Subject: Floor-recovery lift, one working prototype

Hello,

We support people who live alone and fall. Many still have strength in their arms but cannot get up. We want a small motor-driven lift on wheels. It rolls to the person, who pulls the upper body onto its platform and is raised until they can stand. We need one, this year, for indoor demonstrations with a helper present.

It travels empty on level floors, at 0.3 m/s or more, and must be able to turn. It comes when the person calls and stops when they let go. It lifts 100 kg lying anywhere on the platform, in under a minute. The platform should start at 450 mm or lower and end at 800 mm or higher. If the budget cannot give us both, the raised height comes first. The chest needs 350 mm of clear width, and each hand needs a firm hold that takes 500 N downward.

If the power fails, the platform must stay where it is. The person must be able to stop everything from the platform. Raised with 100 kg on it, the lift must not tip on a 12 degree slope, under a level push of 200 N, or with all the weight at the platform's edge on a level floor. It must also stay put while the person pulls with 200 N to get on.

It has to pass a 750 mm doorway. In use it may be 650 mm from front to back, but our cupboard is only 450 mm deep. One helper carries it, so keep it under 15 kg. We have a 12 V, 30 A wall supply with an XT60 plug.

Materials and bought parts should stay below 600 euros. How and where it is made is up to you.

Regards

**Design reasoning**

## What the loads come to

The user is 1000 N and the lift about 110 N. I take the user's centre 100 mm above the platform. Raised, the joint centre is then about 855 mm up.

- User over one axle: 500 + 27 ≈ 530 N on each of two wheels.
- User over one corner: about 1000 N on one wheel.
- Weight on the platform's very corner: one leg carries 1000 × 476/452 × 291/230 = 1.33 kN.

## From the floor to standing height

| Choice | Option | Result |
|---|---|---|
| Lift | Two-stage scissor, 400 mm arms | Starts at 450 mm, but there needs 2 × 1000/tan 24° ≈ 4.5 kN, plus many made pivots; probably too dear |
| | One column | User at the side edge bends it with 250 N m |
| | **Four upright actuators** | Bought complete, 1.5 kN each |
| Stability | Wheels at the cupboard's limit, 350 mm apart | Tips at atan(175/855) = 11.6°; fails |
| | **230 mm wheelbase with folding outriggers** | About 15.6° |
| Wheel support | On the gearmotor's 6 mm shaft | 530 N × 24 mm / 21 mm³ = 600 MPa; fails |
| | **Stub axle held from outside** | Shaft only turns the wheel |
| Frame | Welded steel | Jig and welding for a single frame |
| | **Planed timber and plywood** | Cheap, cut and drilled in a day |

An actuator of this kind is about 130 mm longer than its stroke when closed. With rails, brackets and board, the platform starts at stroke + 299 mm and ends at twice the stroke + 299 mm. A 300 mm stroke would start at 599 mm; 250 mm ends at 799 mm, a millimetre short. So the actuators have 250 mm, and 5 mm of packing over the upper brackets, printed to suit the actuators' measured length, gives 554 to 804 mm. The low start is missed. The brief puts the raised height first only if the budget cannot give both, which isn't costed yet, so this stays open with the buyer.

The actuators push 1.5 kN against the 1.33 kN needed. At 6 mm/s a stroke takes 42 s. Their Tr10 × 2 screws have a lead angle of about 4°, under the 6° friction angle of steel on acetal at a friction of 0.1, so they hold without power.

## A wide stance that fits the cupboard

The rails are 352 mm long. At each corner a flat leg swings down 135° and is bolted. The middle of its shoe is 269 mm from the centre, and its sole is 5 mm off the floor so that the lift can roll.

The lift leans 1.9° before a shoe touches, so it tips along the rails at 17.5 − 1.9 = 15.6°. Across, the wheels stand 273 mm out: 17.7°. At the point of tipping each shoe carries 555 N, 102 mm from the bolt: 57 N m, or about 106 MPa in the leg at its hole, against a yield of 193 MPa.

## Keeping the user off the motors

A folded hanger reaches from the rail over the wheel and holds a stub axle with two 6800 bearings. With 1000 N on one wheel, the narrow end of its arm sees 1000 × 21.7/153 = 142 MPa. Plate of 4.76 mm would reach 243 MPa, so it is 6.35 mm.

The gearmotor drives through a collar's set screw, which floats between two jaws in the wheel. The shaft has 2.5 mm of room all round.

Legs and wheels share the same stations along the rails, so the rails hardly bend. The 47 mm between leg and wheel twists them instead. The crosspiece takes this: 47 N m over its net section at the screws is 14 MPa, where birch plywood breaks at about 40 along its face grain; the grade has still to be fixed.

## Four pinned legs that must not fold

Each actuator has an eye at both ends, so pins alone would let the platform fold sideways. A printed socket, 140 mm high, clamps each tube to the rail. A 200 N push gives 50 N per leg, 656 mm above the rail, and pulls about 0.35 kN on each of two socket screws, which hold over 1 kN each in spruce.

## Rolling, turning, parking

| Motion | Needed | Available |
|---|---|---|
| Drive, empty | about 4 N of rolling drag | 4 × 0.27/0.0498 = 22 N |
| Turn by skidding | 0.6 × 110 × 0.115 = 7.6 N m | 22 × 0.273 = 6 N m rated, 24 N m stalled |
| Lift, per leg | 1.33 kN | 1.5 kN rated, at the controller's 3 A limit |

At 78 rpm it travels at 0.41 m/s. For parking, a sprung pin in each hanger drops between the wheel's ribs. At 150 N per pin it holds 150 × 40.5/49.8 = 122 N at the floor.

## Pieces for a run of one

Nothing here can pay for tooling.

| Piece | Material | Process and what it asks |
|---|---|---|
| Rails | Spruce | Sawn from 89 × 38 mm stock, jig-drilled |
| Crosspiece, platform | Plywood, 15 mm | Routed; the platform is turned over once |
| Blocks | MDF | Sawn, milled, painted |
| Wheels, motor clamps, leg sockets, packing, board tray and cover | PETG | Filament printing; openings gabled or teardrop-shaped; bearing seats bored |
| Handles, switch box, bar, lever guard | PLA | Filament printing; handles on their side, so that layers follow the pull |
| Hangers, outriggers | Aluminium 5052-H32 | Laser-cut; hangers bent at 9.5 mm radius |
| Brackets | Steel S235, 1.9 mm | Laser-cut, folded, zinc-plated |
| Axles, spacers | 11SMnPb30 | Turned |
| Main and driver boards | FR4 | Etched, assembled |

Bought: actuators, gearmotors, bearings, collars, index plungers, pins, switches, connectors, screws and a battery for lowering.

## Wires and controls

All boards sit under one cover on the crosspiece. A changeover relay feeds either lift or wheels, so the running load peaks at 4 × 3 = 12 A behind a 15 A fuse. A spiral cable follows the platform to the switch box, where two joined toggles reverse the lift and a latching button stops all drives. The call button is on a 3 m lead. Two more buttons in the same hand unit turn the lift left and right, but only while the call button is held.

## Building and servicing it

1. Screw the crosspiece to the rails; fit hangers, then wheels.
2. Slide the gearmotors outward into their collars and clamp them. To remove a wheel, its gearmotor comes out first.
3. Fit brackets, blocks and boards; pin the actuators and slide the sockets down the tubes.
4. Pin on the platform, lower it, and only then tighten the sockets, so that the legs line up.

## Check against the brief

| Target | Verdict |
|---|---|
| 100 kg anywhere | **Missed over one corner**: the inner wheel bearing sees 1.3 kN, above its 840 N static rating, and may dent; the axle's clamped face starts to open, and the printed rim is estimated at 50 MPa where 35 is allowed. At the platform's very corner one leg draws 3 × 1.33/1.5 = 2.7 A, where a limit of 2.5 A would stop the lift; the controller's is 3 A. Met up to the user over one axle, with 705 N on that bearing, but level lifting isn't shown: nothing matches the legs' speeds, and a leg with more load lags. Position sensors in the legs, and a control that evens them out, have to be worked out |
| End at 800 mm | Met, 804 mm |
| Start at 450 mm | **Missed**, 554 mm. Both heights together take telescopic actuators, about 276 mm long closed and with 350 mm of stroke, which have to be priced. If the budget cannot give them, can the buyer accept 554 mm? |
| Under a minute | Met, 42 s |
| 350 mm for the chest | Met, 404 mm |
| 500 N per hand | Met by calculation: 500 × 120/4 = 15 N m, about 8 MPa in the grip, where PLA breaks at about 50 |
| Holds without power | Met; there is no hand lowering, so a 12 V battery with an XT60 plug, good for the 23 A at the start and 12 A for 42 s, has to come with it |
| Stop from the platform | Met: the button opens the relay that feeds both lift and wheels |
| 12° slope | Met with the user's weight in the middle, 15.6° along and 17.7° across; about 60 mm off the middle along the rails uses up the margin. Across, the slope itself pulls sideways with about 230 N, past the 160 N named under the push, so the feet proposed below must first take the load off the wheels; to be tested |
| Weight at the edge | Met only if the legs stay stiff: 273 − 250 = 23 mm inside the wheels at a side edge, and at a corner only about 10 mm inside the tipping line. Their play and sway have to be worked out; the wider outriggers below add the margin |
| 200 N push | Met for tipping with the user's weight in the middle: about 330 N along, 375 N across. **Missed** with all the weight at any edge. From about 160 N sideways the inner wheel bearings may pass their static rating and the axle's head may touch the drive collar; this too needs those feet, and is to be tested |
| 200 N pull to get on | Met with weight on one axle, 244 N. **Missed empty**: a level pull of about 20 N at the handles leans it on to its shoes, about 48 N tips it over them, and the wheels skid at 65 N. It needs a folding step between the far shoes, where the helper puts at least 200/0.4 − 110 = 390 N, as a smooth floor may grip with 0.4 instead of 0.6 |
| Comes on call, stops on release | Met within the 3 m lead and the reach of the supply lead, in a straight line while turning is untested, and only once the platform has been run down: only the turn buttons steer it and nothing senses obstacles, so the helper lowers and aims it first; a contact strip across the front, ahead of the shoes, must cut the drive. On release the shorted motors stop it in about 25 mm |
| 0.3 m/s | Met, 0.41 m/s |
| Turning | To be tested: the call unit's turn buttons command it, but it takes 7.6/6 = 1.3 times the motors' rated torque, which is 7.6/24 = 0.32 of what they give stalled, and about 0.5 A each, as much as their fuses hold for long; if these trip, it needs stronger gearmotors with fuses to match |
| 750 mm doorway | Met, 648 mm over the lock knobs |
| 650 mm in use, 450 mm stored | Met, 553 mm; 352 mm, or about 380 mm over the loose cords |
| 15 kg | Estimated at 11 kg, perhaps 2 kg more with small parts and cables; to be weighed |
| 12 V, 30 A, XT60 | Met, 12 A running and 23 A at the start |
| 600 euros | Not costed; timber, printing and bought actuators serve it |

The overloaded wheels and thin tipping margins have one cure: outriggers that spread wider once parked, on feet screwed down until the wheels hang free. Their reach, and hangers and crosspiece, have to be worked out for 200 N with the weight at an edge. From front to back that asks (200 × 804 + 1000 × 176)/1110 = 303 mm from the middle; the 650 mm allow 325 mm less half a foot, so tipping must be tested.

Some limits remain. Outriggers and locks are set by hand and nothing checks them. A switch at each foot must block raising until all four stand, but never lowering. The low shoes need level floors. A parked wheel can roll 15 mm before its pin meets a rib. The helper must steady the lift until the user's weight is on it, and keep that weight off the corners.

The model that follows has neither these outriggers with their feet and switches, nor the folding step, nor the contact strip, nor the legs' position sensors, nor the battery. All of them hold up its release. Weight, price and delivery this year have to be worked out with them.

design.py (build123d, millimetres) builds the pieces and their assembly, and ends with product, the parts list, where each made piece names the folder of its shop programs. Part 1 of 3:

FILE: design.py
"""A four-wheeled floor-recovery lift. X along the axles, Y along the rails, Z up."""

import math

from build123d import *


# ---- Wheels
WHEEL_D, WHEEL_W = 98, 24
WHEEL_X = 261  # inner face
WHEELBASE = 230
TREAD_H, TREAD_W = 0.8, 2.2  # bead of hot-melt glue
TREAD_WAVES, TREAD_SWING, TREAD_TURN = 24, 16, 1.6
WHEEL_HOLE_D = 11  # the motor's shaft passes the inner face without touching it
WHEEL_SKIN, WHEEL_RIM, HUB_D, HUB_BORE = 1.2, 3.5, 26, 17
RIBS, RIB_T, RIB_H, RIB_HEAD = 12, 2, 21, (7.5, 5)  # in the outer face; the lock's pin bears on their heads
COLLAR_D, COLLAR_W = 12, 8  # DIN 705 A 6
SET_SCREW_Z, SET_SCREW_L = 6.4, 20  # M4, in the collar: from the inner face, and its length
DRIVE_SLOT, DRIVE_JAWS, DRIVE_WINDOW = 4.6, (15, 19), 7  # the screw floats in the hub's window, and drives the wheel by two jaws between these radii
AXLE_Z = WHEEL_D / 2 + TREAD_H

# ---- Gearmotor, 28 mm planetary 51:1; z = 0 is its front face
GM_X = 247  # front face
GM_D, GM_CAN_D = 28, 27.7
GM_FLANGE, GM_RING, GM_PLATE, GM_CAN, GM_CAP = 5, 33, 8, 36, 5  # lengths, front to rear
GM_SHAFT_D, GM_FLAT = 6, 5.5
GM_SHAFT_L = 24
GM_ROTOR_D, GM_STUB = 2.3, 10
GM_TAG_Y, GM_TAG_L = 10, 7
GM_RING_SCREW_Z = -9  # three countersunk M2 screws hold the ring gear on the flange's spigot
GM_SPIGOT = 7
GM_MODULE, GM_SUN, GM_ANNULUS, GM_STAGE = 0.5, 17, 46, 8.5
GM_L = GM_FLANGE + GM_RING + GM_PLATE + GM_CAN + GM_CAP
GM_ORBIT = GM_MODULE * (GM_SUN + GM_ANNULUS) / 4
GM_RATIO = 1 + GM_ANNULUS / GM_SUN  # of one stage

# ---- Motor clamp
CLAMP_X = 202
CLAMP_W, CLAMP_L, CLAMP_T = 40, 70, 4
CLAMP_HOLES = (25, 54)
CLAMP_PINCH = 0.4  # gap under the flanges, which the screws draw shut

# ---- Timber frame
RAIL_W, RAIL_T, RAIL_L, RAIL_R = 89, 38, 352, 4
RAIL_GAP = 310
RAIL_X = (RAIL_GAP + RAIL_W) / 2
RAIL_Z = AXLE_Z + GM_D / 2
RAIL_TOP = RAIL_Z + RAIL_T
RAIL_FACE = RAIL_X + RAIL_W / 2
PLY = 15
CROSS_W = 127
CROSS_L = RAIL_GAP + 2 * RAIL_W
CROSS_HOLES = [(x, y) for x in (-25, 25) for y in (-42, 0, 42)]  # on each rail; these screws keep the frame from folding sideways
DECK_Z = RAIL_TOP + PLY
PILOT = {2.9: 2, 3.5: 2.4, 4: 2.6, 4.2: 2.8, 5: 3.3, 5.5: 3.8, 6: 4}  # drill for each screw diameter
TAPE_X, TAPE_L, TAPE_W, TAPE_T, TAPE_HUMP = 15, 86, 30, 0.2, 4.2

# ---- Brackets, pins and blocks; z = 0 is a bracket's mounting face, under the pin
BRACKET_T, BRACKET_R, BRACKET_IN = 1.9, 1.6, 21.8
BRACKET_TAIL, BRACKET_NOSE, BRACKET_LIP, BRACKET_APEX = 50, 12, 11, 9
BRACKET_PIN_Z, BRACKET_HOLES, BRACKET_HOLE_D, FOOT_HOLE_D = 26, 38, 5.5, 6
BRACKET_W = BRACKET_IN + 2 * BRACKET_T
PIN_D, PIN_L, PIN_END, PIN_HOLE = 6, 30, 3.2, 6.2  # ISO 2341 B
CLIP_WIRE, CLIP_L = 1.6, 30
EYE_W, EYE_R, EYE_HOLE = 20, 9, 6.4
BLOCK_T, BLOCK_H = 18, 39  # a millimetre under the gear case, so that the pin alone sets the actuator's height
BLOCK_L, BLOCK_FOOT = 58, 20

# ---- Leg socket, the fitted block that keeps an actuator upright; the origin is the rail's top under the lower pin, +x is outboard
SOCKET_H, SOCKET_SEAT = 140, 10
SOCKET_FOOT_X, SOCKET_TOP_X, SOCKET_FOOT_W, SOCKET_TOP_W = (-60, 16), (-20, 28), 88, 46
SOCKET_WINDOW_X, SOCKET_WINDOW_Z = (-34, -12), 58  # in each buttress, between its screws
SOCKET_PLAY, SOCKET_ROOM = 0.15, 1  # a side: round the tube until it is pinched, and beside the gear case
SOCKET_SCREWS, SOCKET_HOLE_D, SOCKET_WAY = [(x, y) for x in (-47, 1) for y in (-32, 32)], 6.5, 13
SOCKET_EAR_X, SOCKET_EAR_W, SOCKET_SLIT = 42, 20, 2
SOCKET_BOLTS, SOCKET_NUT_DEEP = [(35, z) for z in (104, 130)], 3  # M5
SOCKET_CLIP_X, SOCKET_CLIP_Z = -12, 128  # the panel cable's clip

# ---- Linear actuator; the origin is its lower pin, the motor lies at -x
ACT_X = 226
STROKE, CLOSED = 250, 380  # closed, the upper bracket stays 27 above the cap, where ISO 13854 asks 25 for a finger
RUN_OUT = 225
ACT_OFF, ACT_CASE_R, ACT_CASE_NOSE, ACT_GASKET = 38, 20, 24, 0.5
ACT_COVER_Z, ACT_SPLIT_Z, ACT_CASE_Z, ACT_CAN_Z, ACT_BELL_Z = 14, 30, 43, 106, 111
ACT_MOTOR_D = 38
TUBE_R, TUBE_NOSE, TUBE_FLAT, TUBE_WALL = 15.5, 23, 16, 1.5
TUBE_Z, CAP_Z = 332, 344
ROD_D, ROD_BORE, ROD_TIP = 20, 16, 9
SCREW_D, SCREW_LEAD = 10, 2  # Tr10 x 2
NUT_Z, NUT_H, NUT_SPIGOT, NUT_CAM = 46, 14, 12, 13  # drawn in
FIRST_GEARS, SECOND_GEARS = (0.5, 12, 60), (0.8, 10, 40)  # module, pinion, wheel
IDLER_X = -SECOND_GEARS[0] * sum(SECOND_GEARS[1:]) / 2
ACT_SCREWS = [(18.5, 14.5), (18.5, -14.5), (-51.5, 5)]
BOOT_ANGLE, BOOT_Z, BOOT_L = 210, 23, 20
CORD_D = 4.5
LOWER_PIN_Z = RAIL_TOP + BRACKET_PIN_Z
UPPER_PIN_Z = LOWER_PIN_Z + CLOSED + RUN_OUT

# ---- Stub axle, on which a wheel runs in two ball bearings; z = 0 is the wheel's inner face
HUB_BEARING_D, HUB_BEARING_BORE, HUB_BEARING_W = 19, 10, 5  # 6800
HUB_PRESS, AXLE_PLAY = 0.08, 0.02
SPACER_D, SPACER_BORE, SPACER_L = 12.7, 10.1, 4
HUB_BEARINGS_Z = [12.5 + k * (HUB_BEARING_W + SPACER_L) for k in range(2)]
HUB_L = HUB_BEARINGS_Z[1] + HUB_BEARING_W
AXLE_L, AXLE_HEAD, AXLE_RELIEF = 2 * (HUB_BEARING_W + SPACER_L) - 0.5, 1.2, (9.6, 1.5)  # it ends short of the hanger, so that its screw clamps rings and spacers
AXLE_THREAD, AXLE_CORE, AXLE_TAPPED = 6, 5, 11
AXLE_KEY, AXLE_KEY_DEEP = 5, 5  # socket for an ISO 2936 hexagon key, which holds the axle through the collar's bore

# ---- Wheel hanger; the origin is the wheel's axis in the rail's outer face, +x is outboard, +y toward the rail's end
PLATE_T, HANGER_R, HANGER_W, HANGER_EDGE = 6.35, 9.5, 28, 9  # the edge lies so far from a screw
HANGER_BEND_Z, HANGER_RELIEF = 52, 3
HANGER_WINDOW_AT, HANGER_WINDOW_D = (36, 62), 14
HANGER_ARM_X = WHEEL_X + HUB_L + SPACER_L - RAIL_FACE
HANGER_SCREWS = [(y, 34) for y in (-45, 43)]
AXLE_HOLE_D, AXLE_BOSS_R = 6.4, 11
LOCK_ORBIT, LOCK_HOLE_D = 40.5, 8.2  # the wheel lock faces the pocket next to the set screw's
LOCK_AT = (LOCK_ORBIT * math.sin(math.tau / RIBS), LOCK_ORBIT * math.cos(math.tau / RIBS))
LOCK_D, LOCK_THREAD, LOCK_PIN, LOCK_TRAVEL, LOCK_HEX, LOCK_KNOB = 8, 15, 4, 4, (10, 5), (18, 17)  # index plunger M8 x 1

# ---- Outrigger, on the hanger. It stays down in use, and is folded up against the leg socket to stand the lift on end
OUTRIGGER_PIVOT, OUTRIGGER_BOLT = (ACT_CASE_R + SOCKET_ROOM + HANGER_EDGE, 82), (52, 58)
OUTRIGGER_SWING, OUTRIGGER_DEPTH, OUTRIGGER_TOE, OUTRIGGER_CLEAR = 135, 28, 6, 5  # its depth at the bolt; the shoe rides clear of the floor
OUTRIGGER_T = 4.76
OUTRIGGER_HOLE_D, OUTRIGGER_BOLT_L, PIVOT_SINK, PIVOT_GAP = 5.3, 16, 11.2, 0.7  # M5; the wave washer presses in the gap
CLINCH_D, CLINCH_SEAT = 6.4, 1.2
SHOE_L, SHOE_WALL, SHOE_GRIP = 15, 2, 5

# ---- Platform
PLATFORM_L, PLATFORM_W = 500, 352
PACKING_T = 5  # over the upper brackets; made to suit the actuators' measured length, so that the platform ends above 800
PLATFORM_Z = UPPER_PIN_Z + BRACKET_PIN_Z + PACKING_T
PLATFORM_TOP = PLATFORM_Z + PLY
HANDLE_W, HANDLE_H, HANDLE_GRIP, HANDLE_FOOT = 24, 64, 24, 30
HANDLE_SPAN, HANDLE_SEAT_Z, HANDLE_HEAD_FLATS = 150, 20, 10  # between its feet; the seat of nut and screw head; the head's pocket
HANDLE_Y = (HANDLE_SPAN - WHEELBASE) / 2  # its front foot stands over the front bracket
NUT_FLATS = 8  # M5
INSERT_D, INSERT_L, INSERT_CORE, INSERT_PILOT = 10, 10, 7.1, 7.5  # M5 screw-in nut for wood
PLATFORM_EDGE = 2  # chamfer round the top

# ---- Switch box, behind the right handle and in line with it, which leaves 404 of the platform's width to the user
BOX_AT = (218, 112)
BOX_L, BOX_W, BOX_H, BOX_WALL, BOX_TOP = 120, 56, 58, 2.4, 4
BOX_HOLES, BOX_FOOT = (106, 42), 5
TOGGLE_X, TOGGLE_PITCH, STOP_X = -22, 22, 36
GUARD_L, GUARD_H, GUARD_WALL, GUARD_FLOOR = 48, 35, 3, 2  # its rim stands 6.5 above the switch bar
GLAND_AT, GLAND_THREAD, GLAND_HOLE = (BOX_AT[0], 156), 15, 16.4  # through the platform, under the box
GLAND_POCKET, GLAND_POCKET_R, GLAND_POCKET_DEEP = (30, 22.5), 4, 6  # keeps the gland's nut from turning
TOGGLE_D, TOGGLE_PIVOT, TOGGLE_TOP, TOGGLE_TIP, TOGGLE_DEEP, TOGGLE_TAGS = 12, 7.8, 29.5, 6, 28, 9.5
BUTTON_D, STOP_DEEP = 16, 34
BAR_L, BAR_W, BAR_H, BAR_SOCKET = 34, 12, 11, 8
PANEL_Z = PLATFORM_TOP + BOX_H
PANEL = Location((*BOX_AT, PANEL_Z), (0, 0, 90))

# ---- Call button, a hand unit on a 3 m lead that stays with the user; parked on the crosspiece's right end
CALL_D, CALL_L, CALL_TAIL, CALL_LEAD_D = 20, 62, 18, 3
TURN_D, TURN_AT = 8, [Location((0, CALL_D / 2, z), (-90, 0, 0)) for z in (-18, -32)]  # two buttons in its side, which turn the lift
CALL_CLIP_AT, CALL_CLIP_FOOT = (228, -21), 5  # between two frame screws
CALL = Location((CALL_CLIP_AT[0], CALL_CLIP_AT[1] - CALL_L / 2, DECK_Z + CALL_CLIP_FOOT + CALL_D / 2), (90, 0, 0))

BOARD_T, BOARD_LIFT, BOARD_HOLE_D = 1.6, 7, 3.2
MAIN_AT, MAIN_SIZE = (-63, 3), (166, 102)
MAIN_HOLES = [(x, y) for x in (-78, 0, 78) for y in (-46, 46)]
DRIVER_AT, DRIVER_SIZE = [(x, y) for y in (-20, 26) for x in (80, 120)], (28, 34)
DRIVER_HOLES = [(-10, -13), (10, 13)]
# Sockets: x, y on their board, and their turn
INLET_AT, PANEL_AT, CALL_AT = (-74, 15, 90), (26, 38, 0), (21, 20, 0)
CORD_AT = [(75, y, -90) for y in (21, 7, -7, -21)]
LINK_AT = [(x, -44, 0) for x in (67, 51, 35, 19)]
DRIVER_IN_AT, DRIVER_OUT_AT = (-3.5, 12, 0), (2, -12, 0)
# Connectors: length, width, the socket's height, the height with its plug, the hole for a pin, and the pins' places
XT60 = (15.5, 16.4, 8.1, 8.1, 2.7, [(-3.6, 0), (3.6, 0)])  # lying: its width runs from the pins to the mouth
MEGA_FIT = (23.5, 12.4, 14.8, 24, 1.8, [(5.7 * (k - 1.5), y) for k in range(4) for y in (-2.85, 2.85)] + [(11.03, -5.62)])
VH2 = (7.9, 8.5, 9.4, 16.5, 1.7, [(-1.98, 0), (1.98, 0)])
XH4 = (12.4, 5.8, 7, 9.8, 0.95, [(2.5 * (k - 1.5), 0) for k in range(4)])
XH2 = (7.4, 5.8, 7, 9.8, 0.95, [(-1.25, 0), (1.25, 0)])
INLET_Y = MAIN_AT[1] + INLET_AT[1]
# P-clips, smaller than what they grip: the four cords, the 9 mm panel cable and supply lead, and the call lead
CORD_CLIP_AT, CORD_CLIP_D, SUPPLY_CLIP_AT, CABLE_CLIP_D, LEAD_CLIP_AT, LEAD_CLIP_D = (30, 42), 10, (-205, INLET_Y), 8, (160, 22), 2.5
CLIP_T, CLIP_W, CLIP_REACH = 1.2, 10, 8  # band, and from the bore's edge to the screw
BOARD_Z = DECK_Z + BOARD_LIFT
BOARD_TOP = BOARD_Z + BOARD_T

# ---- Tray and cover of the boards
TRAY_L, TRAY_W, TRAY_T, TRAY_BOSS_D = 294, 114, 2, 7
TRAY_SCREWS = [(-110, -50), (135, 3)]
COVER_L, COVER_W, COVER_H, COVER_WALL, COVER_ROOF, COVER_LEAN = 300, 121, 54, 2.5, 5, 16  # the front wall leans back
COVER_SCREWS, COVER_EAR_D = [(x, y) for x in (-154, 154) for y in (-30, 50)], 14
COVER_GLAND_AT = (MAIN_AT[0] + PANEL_AT[0], MAIN_AT[1] + PANEL_AT[1])  # over the panel cable's plug

# ---- Patterns
CORNERS = [(-1, -1), (1, -1), (-1, 1), (1, 1)]  # front left, front right, rear left, rear right
UP = (Align.CENTER, Align.CENTER, Align.MIN)
DOWN = (Align.CENTER, Align.CENTER, Align.MAX)


def grid(size, x=0, y=0):
    """The four corners of a hole pattern about (x, y)."""
    return [(x + i * size[0] / 2, y + j * size[1] / 2) for i, j in CORNERS]


AXLES_Y = (-WHEELBASE / 2, WHEELBASE / 2)
# Pilot holes: places, drill, depth
RAIL_PILOTS_BELOW = [([p for y in AXLES_Y for p in grid(CLAMP_HOLES, CLAMP_X - RAIL_X, y)], PILOT[4], 23)]
RAIL_PILOTS_ABOVE = [
    (CROSS_HOLES, PILOT[6], 32),
    ([(ACT_X + a - RAIL_X, y + b) for y in AXLES_Y for a, b in [(0, 0), *SOCKET_SCREWS]], PILOT[5.5], 32),
    ([(ACT_X - BRACKET_HOLES - RAIL_X, y) for y in AXLES_Y], PILOT[5], 32),
]
RAIL_PILOTS_BESIDE = [([(end * (WHEELBASE / 2 + y), AXLE_Z + z - RAIL_Z) for end in (-1, 1) for y, z in HANGER_SCREWS], PILOT[6], 42)]
CROSS_SCREWS = [(side * RAIL_X + x, y) for side in (-1, 1) for x, y in CROSS_HOLES]
BOARD_SCREWS = [(MAIN_AT[0] + x, MAIN_AT[1] + y) for x, y in MAIN_HOLES] + [(a + x, b + y) for a, b in DRIVER_AT for x, y in DRIVER_HOLES]
CLIP_SCREWS = [(CORD_CLIP_AT[0] + CORD_CLIP_D / 2 + CLIP_REACH, CORD_CLIP_AT[1]),
               *[(x, y - d / 2 - CLIP_REACH) for (x, y), d in ((SUPPLY_CLIP_AT, CABLE_CLIP_D), (LEAD_CLIP_AT, LEAD_CLIP_D))]]
SOCKET_LEAN = math.atan((SOCKET_FOOT_W - SOCKET_TOP_W) / 2 / (SOCKET_H - SOCKET_SEAT))
SOCKET_CLIP = (Location((SOCKET_CLIP_X, SOCKET_TOP_W / 2 + (SOCKET_H - SOCKET_CLIP_Z) * math.tan(SOCKET_LEAN), SOCKET_CLIP_Z), (math.degrees(SOCKET_LEAN) - 90, 0, 0))
               * Rot(0, 0, 90))
HANDLE_SCREWS, HANDLE_INSERTS, BRACKET_INSERTS = ([(x, y) for x in (-ACT_X, ACT_X)] for y in (AXLES_Y[0], AXLES_Y[0] + HANDLE_SPAN, AXLES_Y[1]))
BRACKET_SCREWS = grid((2 * (ACT_X - BRACKET_HOLES), WHEELBASE))
BOX_SCREWS = grid(BOX_HOLES[::-1], *BOX_AT)
PLY_PILOT = 12  # depth
CLEAR_4, SINK_4, CLEAR_5, SINK_5, CLEAR_6, SINK_6 = 4.5, 8, 5.5, 10, 6.6, 12  # clearance hole and countersink for 4, 5 and 6 mm screws
BLOCK_HOLE = ACT_X - BRACKET_HOLES - RAIL_GAP / 2  # from the block's inner end
BLOCK_SUNK = 0.5  # the screw's head lies below the block's top


# ======== Made pieces

def make_rail():
    """2x4 with eased edges; +x is outboard."""
    with BuildPart() as rail:
        with BuildSketch(Plane.XZ):
            with Locations((0, RAIL_T / 2)):
                RectangleRounded(RAIL_W, RAIL_T, RAIL_R)
        extrude(amount=RAIL_L / 2, both=True)
        for places, d, depth in RAIL_PILOTS_BELOW:
            with Locations(*places):
                Cylinder(d / 2, depth, align=UP, mode=Mode.SUBTRACT)
        for places, d, depth in RAIL_PILOTS_ABOVE:
            with Locations(*[(x, y, RAIL_T) for x, y in places]):
                Hole(d / 2, depth)
        for places, d, depth in RAIL_PILOTS_BESIDE:
            with Locations(Plane.YZ.offset(RAIL_W / 2)), Locations(*places):
                Hole(d / 2, depth)
    return rail.part


def make_crosspiece():
    with BuildPart() as cross:
        Box(CROSS_L, CROSS_W, PLY, align=UP)
        with Locations((0, 0, PLY)):
            with Locations(*CROSS_SCREWS):
                CounterSinkHole(CLEAR_6 / 2, SINK_6 / 2, counter_sink_angle=90)
            with Locations(*BOARD_SCREWS):
                Hole(PILOT[2.9] / 2, PLY_PILOT)
            with Locations(*CLIP_SCREWS, *TRAY_SCREWS):
                Hole(PILOT[4.2] / 2, PLY_PILOT)
            with Locations(*COVER_SCREWS, CALL_CLIP_AT):
                Hole(PILOT[3.5] / 2, PLY_PILOT)
    return cross.part


def make_platform():
    with BuildPart() as platform:
        Box(PLATFORM_L, PLATFORM_W, PLY, align=UP)
        chamfer(platform.edges().group_by(Axis.Z)[-1], PLATFORM_EDGE)
        with BuildSketch(Plane.XY.offset(PLY)):
            with Locations(GLAND_AT):
                RectangleRounded(*GLAND_POCKET, GLAND_POCKET_R)
        extrude(amount=-GLAND_POCKET_DEEP, mode=Mode.SUBTRACT)
        with Locations(GLAND_AT):
            Hole(GLAND_HOLE / 2)
        with Locations(*BRACKET_SCREWS):
            Cylinder(PILOT[4.2] / 2, PLY_PILOT + 1, align=UP, mode=Mode.SUBTRACT)
        with Locations(*BRACKET_INSERTS):
            Cylinder(INSERT_PILOT / 2, PLY_PILOT, align=UP, mode=Mode.SUBTRACT)
        with Locations((0, 0, PLY)):
            with Locations(*HANDLE_SCREWS):
                Hole(CLEAR_5 / 2)
            with Locations(*HANDLE_INSERTS):
                Hole(INSERT_PILOT / 2, PLY_PILOT)
            with Locations(*BOX_SCREWS):
                Hole(PILOT[3.5] / 2, PLY_PILOT)
    return platform.part


def make_block():
    """Holds down a lower bracket's tail, and props the actuator until its socket is on: its foot stands on the rail, the rest in the channel."""
    with BuildPart() as block:
        Box(BLOCK_L, BLOCK_T, BLOCK_H, align=(Align.MIN, Align.CENTER, Align.MIN))
        with Locations((BLOCK_FOOT, 0)):
            Box(BLOCK_L, BLOCK_T, BRACKET_T, align=(Align.MIN, Align.CENTER, Align.MIN), mode=Mode.SUBTRACT)
        with Locations((BLOCK_HOLE, 0, BLOCK_H)):
            CounterSinkHole(CLEAR_5 / 2, SINK_5 / 2 + BLOCK_SUNK, counter_sink_angle=90)
    return block.part


def make_leg_socket():
    """Slit sleeve that two bolts pinch on an actuator's tube, on two buttresses that straddle the gear case and are screwed to the rail."""
    (heel, toe), (back, nose) = SOCKET_FOOT_X, SOCKET_TOP_X
    room, eaves = ACT_CASE_R + SOCKET_ROOM, BRACKET_PIN_Z + ACT_CASE_Z + SOCKET_ROOM
    ear_z = eaves + room - SOCKET_EAR_W / 2
    with BuildPart() as socket:
        with BuildSketch(Plane.XZ):
            Polygon((heel, 0), (toe, 0), (toe, ear_z - nose + toe), (nose, ear_z), (nose, SOCKET_H), (back, SOCKET_H), (heel, 2 * SOCKET_SEAT), align=None)
        extrude(amount=SOCKET_FOOT_W / 2, both=True)
        with BuildSketch(Plane.YZ):
            half = [(SOCKET_FOOT_W / 2, 0), (SOCKET_FOOT_W / 2, SOCKET_SEAT), (SOCKET_TOP_W / 2, SOCKET_H)]
            Polygon(*half, *[(-y, z) for y, z in reversed(half)], align=None)
        extrude(amount=-heel, both=True, mode=Mode.INTERSECT)
        with BuildSketch():  # the folded outrigger stops against the side of the nose
            with Locations(*[(toe, side * (room + SOCKET_FOOT_W / 2)) for side in (-1, 1)]):
                Rectangle(nose, SOCKET_FOOT_W, align=(Align.MIN, Align.CENTER))
        extrude(amount=SOCKET_H, mode=Mode.SUBTRACT)
        with BuildSketch(Plane.XZ) as ear:
            Polygon((nose, ear_z), (SOCKET_EAR_X, ear_z + SOCKET_EAR_X - nose), (SOCKET_EAR_X, SOCKET_H), (nose, SOCKET_H), align=None)
            fillet(ear.vertices().group_by(Axis.X)[-1], 5)
        extrude(amount=SOCKET_EAR_W / 2, both=True)
        with BuildSketch(Plane.YZ):  # room for bracket and gear case; its gable prints unsupported and leads the tube in
            Polygon((-room, 0), (room, 0), (room, eaves), (0, eaves + room), (-room, eaves), align=None)
        extrude(amount=-heel, both=True, mode=Mode.SUBTRACT)
        with BuildSketch(Plane.XZ):  # gabled windows, which print unsupported
            a, b = SOCKET_WINDOW_X
            Polygon((a, SOCKET_SEAT), (b, SOCKET_SEAT), (b, SOCKET_WINDOW_Z), ((a + b) / 2, SOCKET_WINDOW_Z + (b - a) / 2), (a, SOCKET_WINDOW_Z), align=None)
        extrude(amount=SOCKET_FOOT_W, both=True, mode=Mode.SUBTRACT)
        with BuildSketch():
            add(tube_outline(-SOCKET_PLAY))
            Rectangle(SOCKET_EAR_X, SOCKET_SLIT, align=(Align.MIN, Align.CENTER))
            with Locations((-ACT_OFF, 0)):
                Circle(ACT_MOTOR_D / 2 + 0.5)
        extrude(amount=SOCKET_H, dir=(0, 0, 1), mode=Mode.SUBTRACT)
        with BuildSketch(Plane.XY.offset(SOCKET_SEAT)):  # the driver's way to each screw
            for x, y in SOCKET_SCREWS:
                SlotCenterPoint((x, 2 * y), (x, y), SOCKET_WAY)
            for x, y in SOCKET_SCREWS[:2]:  # open to the heel
                with Locations((x, 1.5 * y)):
                    Rectangle(-heel, abs(y) + SOCKET_WAY, align=(Align.MAX, Align.CENTER))
        extrude(amount=SOCKET_H, mode=Mode.SUBTRACT)
        with Locations(*SOCKET_SCREWS):
            Hole(SOCKET_HOLE_D / 2, 2 * SOCKET_SEAT)
        with BuildSketch(Plane.XZ):
            with Locations(*SOCKET_BOLTS):
                Circle(CLEAR_5 / 2)
                Rectangle(CLEAR_5 / 2, CLEAR_5 / 2, rotation=45, align=Align.MIN)  # a teardrop prints unsupported
        extrude(amount=SOCKET_EAR_W, both=True, mode=Mode.SUBTRACT)
        with BuildSketch(Plane.XZ.offset(-SOCKET_EAR_W / 2)):
            with Locations(*SOCKET_BOLTS):
                RegularPolygon(NUT_FLATS / 2 + 0.2, 6, major_radius=False, rotation=30)
        extrude(amount=SOCKET_NUT_DEEP, mode=Mode.SUBTRACT)
        with Locations(SOCKET_CLIP * Pos(CABLE_CLIP_D / 2 + CLIP_REACH, 0)):
            Hole(1.7, 12)
    return socket.part


def tangent_point(point, centre, radius, side):
    """Where a line from point touches a circle."""
    dx, dy = point[0] - centre[0], point[1] - centre[1]
    angle = math.atan2(dy, dx) + side * math.acos(radius / math.hypot(dx, dy))
    return centre[0] + radius * math.cos(angle), centre[1] + radius * math.sin(angle)


CHEEK_TAIL = tangent_point((-BRACKET_TAIL, BRACKET_LIP), (0, BRACKET_PIN_Z), BRACKET_APEX, -1)
CHEEK_NOSE = tangent_point((BRACKET_NOSE, BRACKET_LIP), (0, BRACKET_PIN_Z), BRACKET_APEX, 1)


def make_bracket():
    """Folded channel whose cheeks rise to the pin."""
    with BuildPart() as bracket:
        with BuildSketch(Plane.YZ):
            RectangleRounded(BRACKET_W, 4 * BRACKET_PIN_Z, BRACKET_R + BRACKET_T, align=(Align.CENTER, Align.MIN))
            with Locations((0, BRACKET_T)):
                RectangleRounded(BRACKET_IN, 3 * BRACKET_PIN_Z, BRACKET_R, align=(Align.CENTER, Align.MIN), mode=Mode.SUBTRACT)
        extrude(amount=BRACKET_TAIL, both=True)
        with BuildSketch(Plane.XZ):
            with BuildLine():
                Polyline(CHEEK_TAIL, (-BRACKET_TAIL, BRACKET_LIP), (-BRACKET_TAIL, 0), (BRACKET_NOSE, 0), (BRACKET_NOSE, BRACKET_LIP), CHEEK_NOSE)
                ThreePointArc(CHEEK_NOSE, (0, BRACKET_PIN_Z + BRACKET_APEX), CHEEK_TAIL)
            make_face()
            with Locations((0, BRACKET_PIN_Z)):
                Circle(PIN_HOLE / 2, mode=Mode.SUBTRACT)
        extrude(amount=BRACKET_W, both=True, mode=Mode.INTERSECT)
        with Locations((0, 0, BRACKET_T)):
            Hole(FOOT_HOLE_D / 2, BRACKET_T)
            with Locations((-BRACKET_HOLES, 0)):
                Hole(BRACKET_HOLE_D / 2, BRACKET_T)
    return bracket.part


def make_packing():
    """Plate between an upper bracket and the platform, with the bracket's two holes."""
    with BuildPart() as packing:
        with Locations((-BRACKET_TAIL, 0)):
            Box(BRACKET_TAIL + BRACKET_NOSE, BRACKET_W, PACKING_T, align=(Align.MIN, Align.CENTER, Align.MIN))
        with Locations((0, 0, PACKING_T)):
            Hole(FOOT_HOLE_D / 2, PACKING_T)
            with Locations((-BRACKET_HOLES, 0)):
                Hole(BRACKET_HOLE_D / 2, PACKING_T)
    return packing.part


def make_motor_clamp():
    """Saddle along x; z = 0 is the rail's face."""
    outer = GM_D / 2 + CLAMP_T
    with BuildPart() as clamp:
        with BuildSketch(Plane.YZ) as section:
            with Locations((0, CLAMP_PINCH)):
                Rectangle(CLAMP_L, CLAMP_T, align=(Align.CENTER, Align.MIN))
                Rectangle(2 * outer, GM_D / 2 - CLAMP_PINCH, align=(Align.CENTER, Align.MIN))
            with Locations((0, GM_D / 2)):
                Circle(outer)
            split(bisect_by=Plane.XZ.offset(-CLAMP_PINCH), keep=Keep.BOTTOM)
            fillet([v for v in section.vertices() if abs(abs(v.X) - outer) < 0.01 and v.Y < GM_D / 4], 1.5)
            SlotCenterToCenter(GM_D, GM_D, rotation=90, mode=Mode.SUBTRACT)
        extrude(amount=CLAMP_W / 2, both=True)
        with Locations(*[(x, y, CLAMP_PINCH + CLAMP_T) for x, y in grid(CLAMP_HOLES)]):
            CounterSinkHole(CLEAR_4 / 2, SINK_4 / 2, CLAMP_T, 90)
    return clamp.part


def make_wheel():
    """Disc with a plain inner face at z = 0. The ribs, the hub with its bearing seat and the driving jaws lie in the outer face"""
    inside, seat = WHEEL_D / 2 - WHEEL_RIM, (HUB_BEARING_D - HUB_PRESS) / 2
    outward = (Align.MIN, Align.CENTER, Align.MIN)
    with BuildPart() as wheel:
        Cylinder(WHEEL_D / 2, WHEEL_W, align=UP)
        chamfer(wheel.edges().filter_by(GeomType.CIRCLE), 0.4)
        with Locations((0, 0, WHEEL_SKIN)):
            Cylinder(inside, WHEEL_W, align=UP, mode=Mode.SUBTRACT)
        with BuildSketch():
            with PolarLocations(inside + WHEEL_RIM / 2, RIBS, 180 / RIBS):
                Rectangle(inside - HUB_BORE / 2, RIB_T, align=(Align.MAX, Align.CENTER))
                Rectangle(RIB_HEAD[0] + WHEEL_RIM / 2, RIB_HEAD[1], align=(Align.MAX, Align.CENTER))
            Rectangle(DRIVE_JAWS[1], DRIVE_WINDOW + 2 * RIB_T, align=(Align.MIN, Align.CENTER))
        extrude(amount=RIB_H)
        with Locations((0, 0, WHEEL_SKIN)):
            Box(DRIVE_JAWS[1], DRIVE_SLOT, WHEEL_W, align=outward, mode=Mode.SUBTRACT)
        Cylinder(HUB_D / 2, HUB_L, align=UP)
        with Locations((0, 0, HUB_L)):
            CounterBoreHole(HUB_BORE / 2, seat, HUB_L - HUB_BEARINGS_Z[0], HUB_L - WHEEL_SKIN)
            Cone(seat, seat + 0.4, 0.4, align=DOWN, mode=Mode.SUBTRACT)  # lead-in
        Hole(WHEEL_HOLE_D / 2)
        with Locations((0, 0, WHEEL_SKIN)):  # the set screw's window in the hub
            Box(DRIVE_JAWS[0], DRIVE_WINDOW, SET_SCREW_Z + DRIVE_WINDOW / 2 - WHEEL_SKIN, align=outward, mode=Mode.SUBTRACT)
        with BuildSketch(Plane.YZ):  # its way in from the rim, a teardrop that prints unsupported
            with Locations((0, SET_SCREW_Z)):
                Circle(CLEAR_4 / 2)
                Rectangle(CLEAR_4 / 2, CLEAR_4 / 2, rotation=45, align=Align.MIN)
        extrude(amount=WHEEL_D, mode=Mode.SUBTRACT)
    return wheel.part


def make_stub_axle():
    """Hollow pin, tapped M6, with a hexagon socket in its head; z = 0 is the shoulder under its head."""
    relief_d, relief_w = AXLE_RELIEF
    with BuildPart() as axle:
        Cylinder((HUB_BEARING_BORE - AXLE_PLAY) / 2, AXLE_L, align=UP)
        chamfer(axle.edges().group_by(Axis.Z)[-1], 0.5)
        Cylinder(SPACER_D / 2, relief_w, align=UP, mode=Mode.SUBTRACT)
        Cylinder(relief_d / 2, relief_w, align=UP)
        Cylinder(SPACER_D / 2, AXLE_HEAD, align=DOWN)
        with Locations((0, 0, AXLE_L)):
            CounterBoreHole(AXLE_CORE / 2, AXLE_THREAD / 2, AXLE_TAPPED)
        with BuildSketch(Plane.XY.offset(-AXLE_HEAD)):
            RegularPolygon(AXLE_KEY / 2, 6, major_radius=False)
        extrude(amount=AXLE_KEY_DEEP, mode=Mode.SUBTRACT)
    return axle.part


def make_axle_spacer():
    with BuildPart() as spacer:
        Cylinder(SPACER_D / 2, SPACER_L, align=UP)
        Hole(SPACER_BORE / 2)
    return spacer.part


def hanger_plate():
    """The hanger's face on the rail, as y and z: a strip for the two screws, an ear for the outrigger, and the root of the bridge."""
    low = HANGER_BEND_Z - HANGER_RELIEF
    with BuildSketch() as plate:
        Polygon(*HANGER_SCREWS, OUTRIGGER_BOLT, OUTRIGGER_PIVOT, *[(y, low - HANGER_EDGE) for y in (OUTRIGGER_PIVOT[0], -HANGER_W / 2 - HANGER_EDGE)], align=None)
        offset(amount=HANGER_EDGE, kind=Kind.ARC)
        with Locations((0, HANGER_BEND_Z)):
            Rectangle(HANGER_W, 2 * HANGER_RELIEF, align=(Align.CENTER, Align.MAX))
        fillet([v for v in plate.vertices() if abs(v.Y - low) < 0.01 and v.X > -HANGER_W / 2 - 1], HANGER_RELIEF - 0.5)
        with Locations(HANGER_WINDOW_AT):
            Circle(HANGER_WINDOW_D / 2, mode=Mode.SUBTRACT)
    return plate.sketch


def hanger_arm():
    """The hanger's face beyond the wheel, as y and z: it tapers to the axle, and has a lug for the wheel lock."""
    y, z = tangent_point((HANGER_W / 2, HANGER_BEND_Z), (0, 0), AXLE_BOSS_R, -1)
    with BuildSketch() as arm:
        with BuildLine():
            Polyline((y, z), (HANGER_W / 2, HANGER_BEND_Z), (-HANGER_W / 2, HANGER_BEND_Z), (-y, z))
            ThreePointArc((-y, z), (0, -AXLE_BOSS_R), (y, z))
        make_face()
        SlotCenterPoint((LOCK_AT[0] / 2, LOCK_AT[1]), LOCK_AT, 2 * HANGER_EDGE)
        fillet([v for v in arm.vertices() if y < v.X < HANGER_W / 2 - 0.1 and v.Y > 0], HANGER_RELIEF)
    return arm.sketch


def make_wheel_hanger():
    """Folded plate that reaches from the rail over a wheel and holds its axle from outside, so that the gearmotor only turns it."""
    wide, high = HANGER_ARM_X + PLATE_T, HANGER_R + PLATE_T
    with BuildPart() as hanger:
        with BuildSketch(Plane.XZ) as bridge:
            for inset, mode in ((0, Mode.ADD), (PLATE_T, Mode.SUBTRACT)):
                with Locations((wide / 2, HANGER_BEND_Z + high - inset)):
                    RectangleRounded(wide - 2 * inset, 4 * high, high - inset, align=(Align.CENTER, Align.MAX), mode=mode)
            split(bisect_by=Plane.XZ.offset(-HANGER_BEND_Z), keep=Keep.BOTTOM)
        extrude(amount=HANGER_W / 2, both=True)
        for x, outline in ((0, hanger_plate()), (HANGER_ARM_X, hanger_arm())):
            extrude(Plane.YZ.offset(x) * outline, PLATE_T, dir=(1, 0, 0))
        with Locations(Plane.YZ.offset(wide)):
            Hole(AXLE_HOLE_D / 2, PLATE_T)
            with Locations(LOCK_AT):
                Hole(LOCK_HOLE_D / 2, PLATE_T)
        with Locations(Plane.YZ.offset(PLATE_T)), Locations(*HANGER_SCREWS):
            CounterSinkHole(CLEAR_6 / 2, SINK_6 / 2, PLATE_T, 90)
        with Locations(Location((0, *OUTRIGGER_PIVOT), (0, -90, 0))):
            CounterSinkHole(OUTRIGGER_HOLE_D / 2, PIVOT_SINK / 2, PLATE_T, 90)
        with Locations(Location((0, *OUTRIGGER_BOLT), (0, -90, 0))):
            CounterBoreHole(OUTRIGGER_HOLE_D / 2, CLINCH_D / 2, CLINCH_SEAT, PLATE_T)
    return hanger.part


def make_mirrored_wheel_hanger():
    with BuildPart() as hanger:
        add(mirror(make_wheel_hanger(), Plane.XZ, mode=Mode.PRIVATE))
    return hanger.part


OUTRIGGER_SLOPE = math.radians(OUTRIGGER_SWING - 90)
OUTRIGGER_DROP = AXLE_Z + OUTRIGGER_PIVOT[1] - OUTRIGGER_CLEAR - SHOE_WALL
OUTRIGGER_REACH = HANGER_EDGE / math.sin(OUTRIGGER_SLOPE) + (OUTRIGGER_DROP - OUTRIGGER_TOE) / math.tan(OUTRIGGER_SLOPE)


def make_outrigger():
    """Flat anti-tip leg, lying as it is when down; the origin is its pivot, and +x points past the rail's end."""
    bolt = Vector(OUTRIGGER_BOLT) - Vector(OUTRIGGER_PIVOT)
    along, across = Vector(math.cos(OUTRIGGER_SLOPE), -math.sin(OUTRIGGER_SLOPE)), Vector(math.sin(OUTRIGGER_SLOPE), math.cos(OUTRIGGER_SLOPE))
    belly = along * bolt.dot(along) + across * (HANGER_EDGE - OUTRIGGER_DEPTH)
    back, under = across * HANGER_EDGE, tangent_point(tuple(belly), (0, 0), HANGER_EDGE, -1)
    with BuildPart() as outrigger:
        with BuildSketch() as outline:
            with BuildLine():
                Polyline(back, (OUTRIGGER_REACH, OUTRIGGER_TOE - OUTRIGGER_DROP), (OUTRIGGER_REACH, -OUTRIGGER_DROP), (OUTRIGGER_REACH - SHOE_L, -OUTRIGGER_DROP), belly, under)
                ThreePointArc(under, along * -HANGER_EDGE, back)
            make_face()
            fillet(outline.vertices().sort_by_distance(belly)[0], OUTRIGGER_DEPTH)
            fillet(outline.vertices().group_by(Axis.X)[-1], 1.5)
            with Locations((0, 0), bolt):
                Circle(OUTRIGGER_HOLE_D / 2, mode=Mode.SUBTRACT)
        extrude(amount=OUTRIGGER_T / 2, both=True)
    return outrigger.part


def make_handle():
    """Bow along y. The front leg holds the lock nut of the bracket's through screw, the rear one the head of a screw into an insert."""
    feet = [(0, -HANDLE_SPAN / 2), (0, HANDLE_SPAN / 2)]
    with BuildPart() as handle:
        with BuildSketch(Plane.YZ) as side:
            Trapezoid(HANDLE_SPAN + HANDLE_FOOT, HANDLE_H, 80, align=(Align.CENTER, Align.MIN))
            fillet(side.vertices().group_by(Axis.Y)[-1], 32)
            with BuildSketch(mode=Mode.SUBTRACT) as room:
                Trapezoid(HANDLE_SPAN - HANDLE_FOOT, HANDLE_H - HANDLE_GRIP, 80, align=(Align.CENTER, Align.MIN))
                fillet(room.vertices().group_by(Axis.Y)[-1], 16)
        extrude(amount=HANDLE_W / 2, both=True)
        chamfer([e for f in handle.faces().filter_by(Plane.YZ) for e in f.edges() if e.center().Z > 1], 4)
        with Locations(*feet):
            Hole(CLEAR_5 / 2)
        with BuildSketch(Plane.XY.offset(HANDLE_SEAT_Z)):
            for foot, flats in zip(feet, (NUT_FLATS, HANDLE_HEAD_FLATS)):
                with Locations(foot):
                    RegularPolygon(flats / 2 + 0.2, 6, major_radius=False, rotation=30)
        extrude(amount=HANDLE_H, mode=Mode.SUBTRACT)
    return handle.part


TOGGLES_X = (TOGGLE_X - TOGGLE_PITCH / 2, TOGGLE_X + TOGGLE_PITCH / 2)


def make_switch_box():
    """Hood, open below, with a screw well in each corner."""
    with BuildPart() as box:
        with BuildSketch():
            RectangleRounded(BOX_L, BOX_W, 7)
        extrude(amount=BOX_H)
        chamfer(box.edges().group_by(Axis.Z)[-1], 0.8)
        with BuildSketch():
            Rectangle(BOX_L - 2 * BOX_WALL, BOX_W - 2 * BOX_WALL)
            with Locations(*grid((BOX_HOLES[0] + 8, BOX_HOLES[1] + 8))):
                RectangleRounded(20, 20, 6, mode=Mode.SUBTRACT)
        extrude(amount=BOX_H - BOX_TOP, mode=Mode.SUBTRACT)
        with Locations(*[(x, y, BOX_FOOT + 0.5) for x, y in grid(BOX_HOLES)]):
            Cylinder(4, BOX_H, align=UP, mode=Mode.SUBTRACT)
            CounterSinkHole(2, 4, BOX_H, 90)
        with Locations(*[(x, 0, BOX_H) for x in TOGGLES_X]):
            Hole(TOGGLE_D / 2 + 0.2, BOX_TOP)
        with Locations((STOP_X, 0, BOX_H)):
            Hole(BUTTON_D / 2 + 0.2, BOX_TOP)
    return box.part


def make_switch_bar():
    """Joins the two toggle levers, so that they act as one reversing switch."""
    with BuildPart() as bar:
        with BuildSketch():
            SlotOverall(BAR_L, BAR_W)
        extrude(amount=BAR_H)
        chamfer(bar.edges().group_by(Axis.Z)[-1], 1.5)
        with GridLocations(TOGGLE_PITCH, 0, 2, 1):
            Cylinder(TOGGLE_TIP / 2 + 0.1, BAR_SOCKET, align=UP, mode=Mode.SUBTRACT)
            Cone(TOGGLE_TIP / 2 + 0.6, TOGGLE_TIP / 2, 0.6, align=UP, mode=Mode.SUBTRACT)
    return bar.part

def make_lever_guard():
    """Cup round the switch bar, under the toggles' nuts. It keeps arm and clothing off the bar, and the hand pinches the bar against its wall."""
    with BuildPart() as guard:
        with BuildSketch():
            RectangleRounded(GUARD_L, BOX_W - 2, 7)
        extrude(amount=GUARD_H)
        with BuildSketch(Plane.XY.offset(GUARD_FLOOR)):
            RectangleRounded(GUARD_L - 2 * GUARD_WALL, BOX_W - 2 - 2 * GUARD_WALL, 7 - GUARD_WALL)
        extrude(amount=GUARD_H, mode=Mode.SUBTRACT)
        fillet(guard.edges().group_by(Axis.Z)[-1], 1.2)
        with GridLocations(TOGGLE_PITCH, 0, 2, 1):
            Hole(TOGGLE_D / 2 + 0.2)
    return guard.part


def make_board_tray():
    """Floor between the boards and the wood, with a boss under each board screw; its edge pilots the cover."""
    with BuildPart() as tray:
        with BuildSketch():
            RectangleRounded(TRAY_L, TRAY_W, 4)
            with Locations((CORD_CLIP_AT[0] + 7, TRAY_W / 2)):  # bay for the cords' clip
                RectangleRounded(32, TRAY_W - 2 * CORD_CLIP_AT[1] + 2 * CLIP_W, 3, mode=Mode.SUBTRACT)
        extrude(amount=TRAY_T)
        with Locations(*BOARD_SCREWS):
            Cylinder(TRAY_BOSS_D / 2, BOARD_LIFT, align=UP)
            Hole(BOARD_HOLE_D / 2 + 0.1)
        with Locations(*TRAY_SCREWS):
            Hole(CLEAR_4 / 2)
    return tray.part


def make_board_cover():
    """Closed hood over all five boards, with a screw well in each ear; the leads pass under notches in its rim."""
    def profile(wall, roof):
        front, high = wall / math.cos(math.radians(COVER_LEAN)) - COVER_W / 2, COVER_H - roof
        return (front, 0), (COVER_W / 2 - wall, 0), (COVER_W / 2 - wall, high), (front + high * math.tan(math.radians(COVER_LEAN)), high)

    notches = [  # place, and size along x, y and z
        ((TAPE_X, -COVER_W / 2), (12, 14, 8)),  # motor wires
        ((CORD_CLIP_AT[0], COVER_W / 2), (14, 8, 15)),  # actuator cords
        ((COVER_L / 2, LEAD_CLIP_AT[1]), (8, 5, 6)),  # call lead
        ((-COVER_L / 2, INLET_Y), (8, XT60[0] + 1.5, BOARD_LIFT + BOARD_T + XT60[2] + 0.7)),  # inlet
    ]
    with BuildPart() as cover:
        with BuildSketch(Plane.YZ):
            Polygon(*profile(0, 0), align=None)
        extrude(amount=COVER_L / 2, both=True)
        fillet([e for e in cover.edges() if e.bounding_box().size.Z > 1], 3)
        with Locations(*COVER_SCREWS):
            Cylinder(COVER_EAR_D / 2, COVER_H, align=UP)
        chamfer(cover.edges().group_by(Axis.Z)[-1], 0.8)
        with BuildSketch(Plane.YZ):
            Polygon(*profile(COVER_WALL, COVER_ROOF), align=None)
        extrude(amount=COVER_L / 2 - COVER_WALL, both=True, mode=Mode.SUBTRACT)
        with Locations(*[(x, y, BOX_FOOT + 0.5) for x, y in COVER_SCREWS]):
            Cylinder(4, COVER_H, align=UP, mode=Mode.SUBTRACT)
            CounterSinkHole(2, 4, COVER_H, 90)
        with Locations((*COVER_GLAND_AT, COVER_H)):
            Hole(GLAND_HOLE / 2, COVER_ROOF)
        for place, size in notches:
            with Locations(place):
                Box(*size, align=UP, mode=Mode.SUBTRACT)
    return cover.part


BOARD_R = 3


def board(size, holes, sockets):
    with BuildPart() as laminate:
        with BuildSketch():
            RectangleRounded(*size, BOARD_R)
            with Locations(*holes):
                Circle(BOARD_HOLE_D / 2, mode=Mode.SUBTRACT)
            for (*_, pin_hole, pins), places in sockets:
                with Locations(*[Location((x, y), turn) for x, y, turn in places]), Locations(*pins):
                    Circle(pin_hole / 2, mode=Mode.SUBTRACT)
        extrude(amount=BOARD_T)
    return laminate.part


def make_main_board():
    """Inlet, fuses, capacitors, stop and changeover relays, current sensors and microcontroller."""
    return board(MAIN_SIZE, MAIN_HOLES, [(XT60, [INLET_AT]), (MEGA_FIT, [PANEL_AT]), (VH2, CORD_AT), (XH4, [*LINK_AT, CALL_AT])])


def make_driver_board():
    """H bridge and braking relay for one wheel."""
    return board(DRIVER_SIZE, DRIVER_HOLES, [(XH4, [DRIVER_IN_AT]), (XH2, [DRIVER_OUT_AT])])


# ======== Bought pieces

def turned(*steps, bore=0):
    """A stepped round piece along z: (diameter, from, to) for each step."""
    with BuildPart() as piece:
        for d, z0, z1 in steps:
            with Locations((0, 0, z0)):
                Cylinder(d / 2, z1 - z0, align=UP)
        if bore:
            Cylinder(bore / 2, 2 * CLOSED + 100, mode=Mode.SUBTRACT)
    return piece.part


GLUE_GAP = 0.06  # between a magnet and its can, on the diameter
TIGHT = 0.02  # of bushes, spigots and pins that are pressed in
MAGNET_ARC = 130


def unit_screw(d, length):
    """Slotted cheese head on z = 0."""
    with BuildPart() as screw:
        add(turned((1.8 * d, 0, 0.7 * d), (d, -length, 0)))
        with Locations((0, 0, 0.7 * d)):
            Box(2 * d, d / 4, 0.6 * d, mode=Mode.SUBTRACT)
    return screw.part


def magnet(outer, inner, z0, z1):
    """One ferrite arc of a brushed motor."""
    with BuildPart() as arc:
        with BuildSketch(Plane.XZ.rotated((0, 0, -MAGNET_ARC / 2))):
            Polygon((inner / 2, z0), (outer / 2, z0), (outer / 2, z1), (inner / 2, z1), align=None)
        revolve(axis=Axis.Z, revolution_arc=MAGNET_ARC)
    return arc.part


def armature(d, z0, z1, slots):
    """Slotted lamination stack with its winding."""
    with BuildPart() as stack:
        with BuildSketch(Plane.XY.offset(z0)):
            Circle(d / 2)
            with PolarLocations(d / 2, slots):
                Rectangle(d / 5, d / 10, mode=Mode.SUBTRACT)
        extrude(amount=z1 - z0)
        with Locations((0, 0, (z0 + z1) / 2)):
            Cylinder(0.36 * d, z1 - z0 + 0.3 * d)
    return stack.part


def gear(module, teeth, z0, z1, turn=0):
    """Spur gear with 20 degree involute flanks; a tooth points along turn."""
    pitch, pressure = module * teeth / 2, math.radians(20)
    base = pitch * math.cos(pressure)
    involute = lambda r: math.tan(a := math.acos(min(base / r, 1))) - a
    half = lambda r: (math.pi / 2 - 0.2) / teeth + involute(pitch) - involute(r)
    radii = (pitch - 1.25 * module, pitch - 0.3 * module, pitch + 0.3 * module, pitch + 0.8 * module)
    tooth = [(r, -half(r)) for r in radii] + [(r, half(r)) for r in reversed(radii)]
    outline = [(r, a + math.radians(turn + 360 * k / teeth)) for k in range(teeth) for r, a in tooth]
    with BuildPart() as wheel:
        with BuildSketch(Plane.XY.offset(z0)):
            Polygon(*[(r * math.cos(a), r * math.sin(a)) for r, a in outline], align=None)
        extrude(amount=z1 - z0)
    return wheel.part


# ---- Gearmotor
GM_RING_END = -GM_FLANGE - GM_RING
GM_CAN_START = GM_RING_END - GM_PLATE
GM_CAN_END = GM_CAN_START - GM_CAN
GM_GEARS_Z = -GM_FLANGE - GM_SPIGOT
GM_PLANET_Z, GM_PLANET_W = GM_GEARS_Z - 8.3, 5.1  # rear face of the output stage's planets, and their width
GM_RING_SCREWS, GM_RING_SCREW_L = [Rot(0, 0, a) * Location((GM_D / 2 - 0.2, 0, GM_RING_SCREW_Z), (0, 90, 0)) for a in (60, 180, 300)], 5
GM_SUN_D = GM_MODULE * GM_SUN - 0.2
GM_CAN_FLOOR, GM_BOSS_D, GM_BOSS_L = 1.2, 10, 2.5
GM_BUSH_D, GM_BUSH_L, GM_PASS_D = 6, 3.7, 3.5  # the rotor's bushes, and the holes that its shaft passes
GM_SCREWS, GM_SCREW_Z, GM_SCREW_L = [(0, -8), (0, 8)], GM_RING_END - 3, 7  # M2.5, hold the motor to the gearbox
GM_BUSHES_Z = (GM_CAN_START - GM_CAN_FLOOR, GM_CAN_END - 2 - GM_BUSH_L)


def make_gearmotor_flange():
    with BuildPart() as flange:
        add(turned((GM_D, -GM_FLANGE, 0), (16, 0, 2), bore=10))
        chamfer(flange.edges().filter_by(lambda e: e.geom_type == GeomType.CIRCLE and e.radius > GM_D / 2 - 0.1), 0.5)
        add(turned((GM_MODULE * GM_ANNULUS, GM_GEARS_Z, -GM_FLANGE), bore=10))
        with Locations(*GM_RING_SCREWS):
            Hole(1, GM_RING_SCREW_L + 2)
        with PolarLocations(11, 4, 45):
            Hole(1.5, 4)
    return flange.part


def make_gearmotor_bush():
    return turned((10 + TIGHT, GM_GEARS_Z, 2), bore=GM_SHAFT_D + 0.04)


def make_gearmotor_ring():
    """Ring gear of all three stages, with the motor's adapter plate."""
    with BuildPart() as ring:
        add(turned((GM_D, GM_CAN_START, -GM_FLANGE), bore=GM_PASS_D))
        add(turned((GM_BOSS_D, GM_CAN_START, GM_CAN_START + GM_BOSS_L)), mode=Mode.SUBTRACT)
        with Locations((0, 0, GM_RING_END)):
            Cylinder(GM_MODULE * GM_ANNULUS / 2, GM_RING, align=UP, mode=Mode.SUBTRACT)
            with Locations(*GM_SCREWS):
                CounterBoreHole(1.35, 2.5, GM_RING_END - GM_SCREW_Z)
        with Locations(*GM_RING_SCREWS):
            CounterSinkHole(1.1, 2, 4, 90)
    return ring.part


def make_gearmotor_ring_screw():
    """M2, countersunk, with a cross recess."""
    with BuildPart() as screw:
        Cone(1, 2, 1, align=DOWN)
        Cylinder(1, GM_RING_SCREW_L, align=DOWN)
        add(cross_recess(2), mode=Mode.SUBTRACT)
    return screw.part


def planet_carrier():
    with BuildPart() as carrier:
        with Locations((0, 0, GM_GEARS_Z - 0.1)):
            Cylinder(10.5, 3, align=DOWN)
        with Locations((0, 0, GM_PLANET_Z)):
            with PolarLocations(GM_ORBIT, 3):
                Cylinder(1.5, GM_PLANET_W + 1, align=UP)
    return carrier.part


def make_gearmotor_shaft():
    """Output carrier with its D shaft."""
    with BuildPart() as shaft:
        add(planet_carrier())
        add(turned((GM_SHAFT_D, GM_GEARS_Z - 1, GM_SHAFT_L)))
        chamfer(shaft.edges().group_by(Axis.Z)[-1], 0.4)
        with Locations((GM_FLAT - GM_SHAFT_D / 2, 0, 6)):
            Box(GM_SHAFT_D, GM_SHAFT_D, GM_SHAFT_L, align=(Align.MIN, Align.CENTER, Align.MIN), mode=Mode.SUBTRACT)
    return shaft.part


def make_gearmotor_carrier():
    """Planet carrier with the next stage's sun."""
    with BuildPart() as carrier:
        add(planet_carrier())
        add(turned((GM_SUN_D, GM_GEARS_Z - 1, GM_STAGE + GM_PLANET_Z + GM_PLANET_W)))
    return carrier.part


def make_gearmotor_planet():
    return turned((GM_MODULE * (GM_ANNULUS - GM_SUN) / 2 - 0.1, GM_PLANET_Z, GM_PLANET_Z + GM_PLANET_W), bore=3)


def make_gearmotor_can():
    with BuildPart() as can:
        add(turned((GM_CAN_D, GM_CAN_END, GM_CAN_START)))
        fillet(can.edges().group_by(Axis.Z)[-1], 0.8)
        add(turned((GM_BOSS_D, GM_CAN_START, GM_CAN_START + GM_BOSS_L)))
        with Locations((0, 0, GM_CAN_END)):
            Cylinder(GM_CAN_D / 2 - 1, GM_CAN - GM_CAN_FLOOR, align=UP, mode=Mode.SUBTRACT)
        Hole(GM_BUSH_D / 2)
        with Locations(*GM_SCREWS):
            Hole(1.25)
        with Locations((0, 0, GM_CAN_END)), PolarLocations(GM_CAN_D / 2 - 0.6, 2):
            Box(0.9, 3.6, 2, align=DOWN)  # tabs, staked in the end cap's notches
    return can.part


def make_gearmotor_rotor_bush():
    return turned((GM_BUSH_D + TIGHT, 0, GM_BUSH_L), bore=GM_ROTOR_D + 0.04)


def make_gearmotor_magnet():
    return magnet(GM_CAN_D - 2 - GLUE_GAP, 17.8, GM_CAN_START - 26, GM_CAN_START - 5)


def make_gearmotor_rotor():
    """Shaft with the first sun, armature and commutator."""
    first_sun = GM_PLANET_Z - 2 * GM_STAGE
    with BuildPart() as rotor:
        add(turned((GM_ROTOR_D, -GM_L - GM_STUB, first_sun), (GM_SUN_D, first_sun - 0.5, first_sun + GM_PLANET_W), (6, GM_CAN_END - 1.9, GM_CAN_END + 5)))
        add(armature(17, GM_CAN_START - 25, GM_CAN_START - 6, 5))
    return rotor.part


def make_gearmotor_cap():
    """Brush holder, with the rear bearing's boss."""
    with BuildPart() as cap:
        add(turned((GM_CAN_D, -GM_L, GM_CAN_END), (GM_CAN_D - 2, GM_CAN_END, GM_CAN_END + 2), (GM_BOSS_D, -GM_L - 2, -GM_L), bore=GM_PASS_D))
        fillet(cap.edges().group_by(Axis.Z)[0].sort_by(SortBy.LENGTH)[-1], 0.8)
        with Locations((0, 0, GM_CAN_END - 2)):
            Cylinder(GM_CAN_D / 2 - 2.5, GM_CAP, align=UP, mode=Mode.SUBTRACT)
            Hole(GM_BUSH_D / 2, GM_BUSH_L)
        with Locations((0, 0, GM_CAN_END)):
            with PolarLocations(GM_CAN_D / 2, 2):
                Box(2.4, 4, GM_CAP, align=DOWN, mode=Mode.SUBTRACT)  # notches for the can's tabs
            with GridLocations(0, 2 * GM_TAG_Y, 1, 2):
                Box(2.6, 0.5, 3 * GM_CAP, mode=Mode.SUBTRACT)
            with PolarLocations(9, 2, 30):
                Hole(0.8)
    return cap.part


def make_gearmotor_brush():
    """Solder tag with its carbon brush, and the bead of solder that holds the wire."""
    with BuildPart() as brush:
        with Locations((0, GM_TAG_Y, -GM_L - GM_TAG_L)):
            Box(2.6, 0.5, GM_TAG_L + GM_CAP + 2, align=UP)
        with Locations((0, 3.05, GM_CAN_END - 1)):
            Box(2.6, GM_TAG_Y - 3, 3, align=(Align.CENTER, Align.MIN, Align.MIN))
        with Locations((0, GM_TAG_Y, 1.6 - GM_L - GM_TAG_L)):
            Sphere(1.8)
    return brush.part


# ---- Linear actuator
BEARING_D, BEARING_BORE, BEARING_W = 22, 8, 7  # 608
BEARING_Z = ACT_CASE_Z - BEARING_W
BOOT = Location((-ACT_OFF, 0, BOOT_Z), (0, 0, BOOT_ANGLE)) * Location((ACT_CASE_R, 0, 0), (0, 90, 0))
MOTOR = Location((-ACT_OFF, 0, 0))
SPINDLE_D, ACT_BUSH_D, ACT_BUSH_L, IDLER_BUSH_D = 3, 7, 6, 4.2  # the rotor's shaft and the idler's pin, and their bushes
ACT_BELL_FOOT, IDLER_Z = ACT_CAN_Z - 2, (ACT_COVER_Z + 3.1, 33.4)
BRUSH_X, BRUSH_SIZE, BRUSH_ROOM = 4.55, (8, 4, 5), 11.5
TIE_BOLTS, TIE_BOLT_L, COVER_SCREW_L = [(0, -15), (0, 15)], 73, 20  # M3
PORTS, PORT_D, PORT_SCREW_L = [(16.5, -7.2), (16.5, 7.2)], 2.5, 16  # screw channels along the tube
PORT_SCREW_Z = (ACT_CASE_Z - 7, CAP_Z - 3)
GEAR_HUB_D, GEAR_PIN_D = 12, 2.5
GEAR_PIN = Location((0, 0, BEARING_Z - 2), (90, 0, 0))
CAP_SPIGOT = 12
STRIP_T, STRIP_W = 1.2, 10
STRIP_X = TUBE_NOSE - TUBE_WALL - STRIP_T
LIMITS = [Pos(0, 0, NUT_Z + 2), Location((0, 0, NUT_Z + NUT_H + STROKE - 2), (180, 0, 0))]
LIMIT_PEGS, LIMIT_PEG_D = [Location((STRIP_X, 0, z), (0, 90, 0)) for z in (-1, 5)], 2
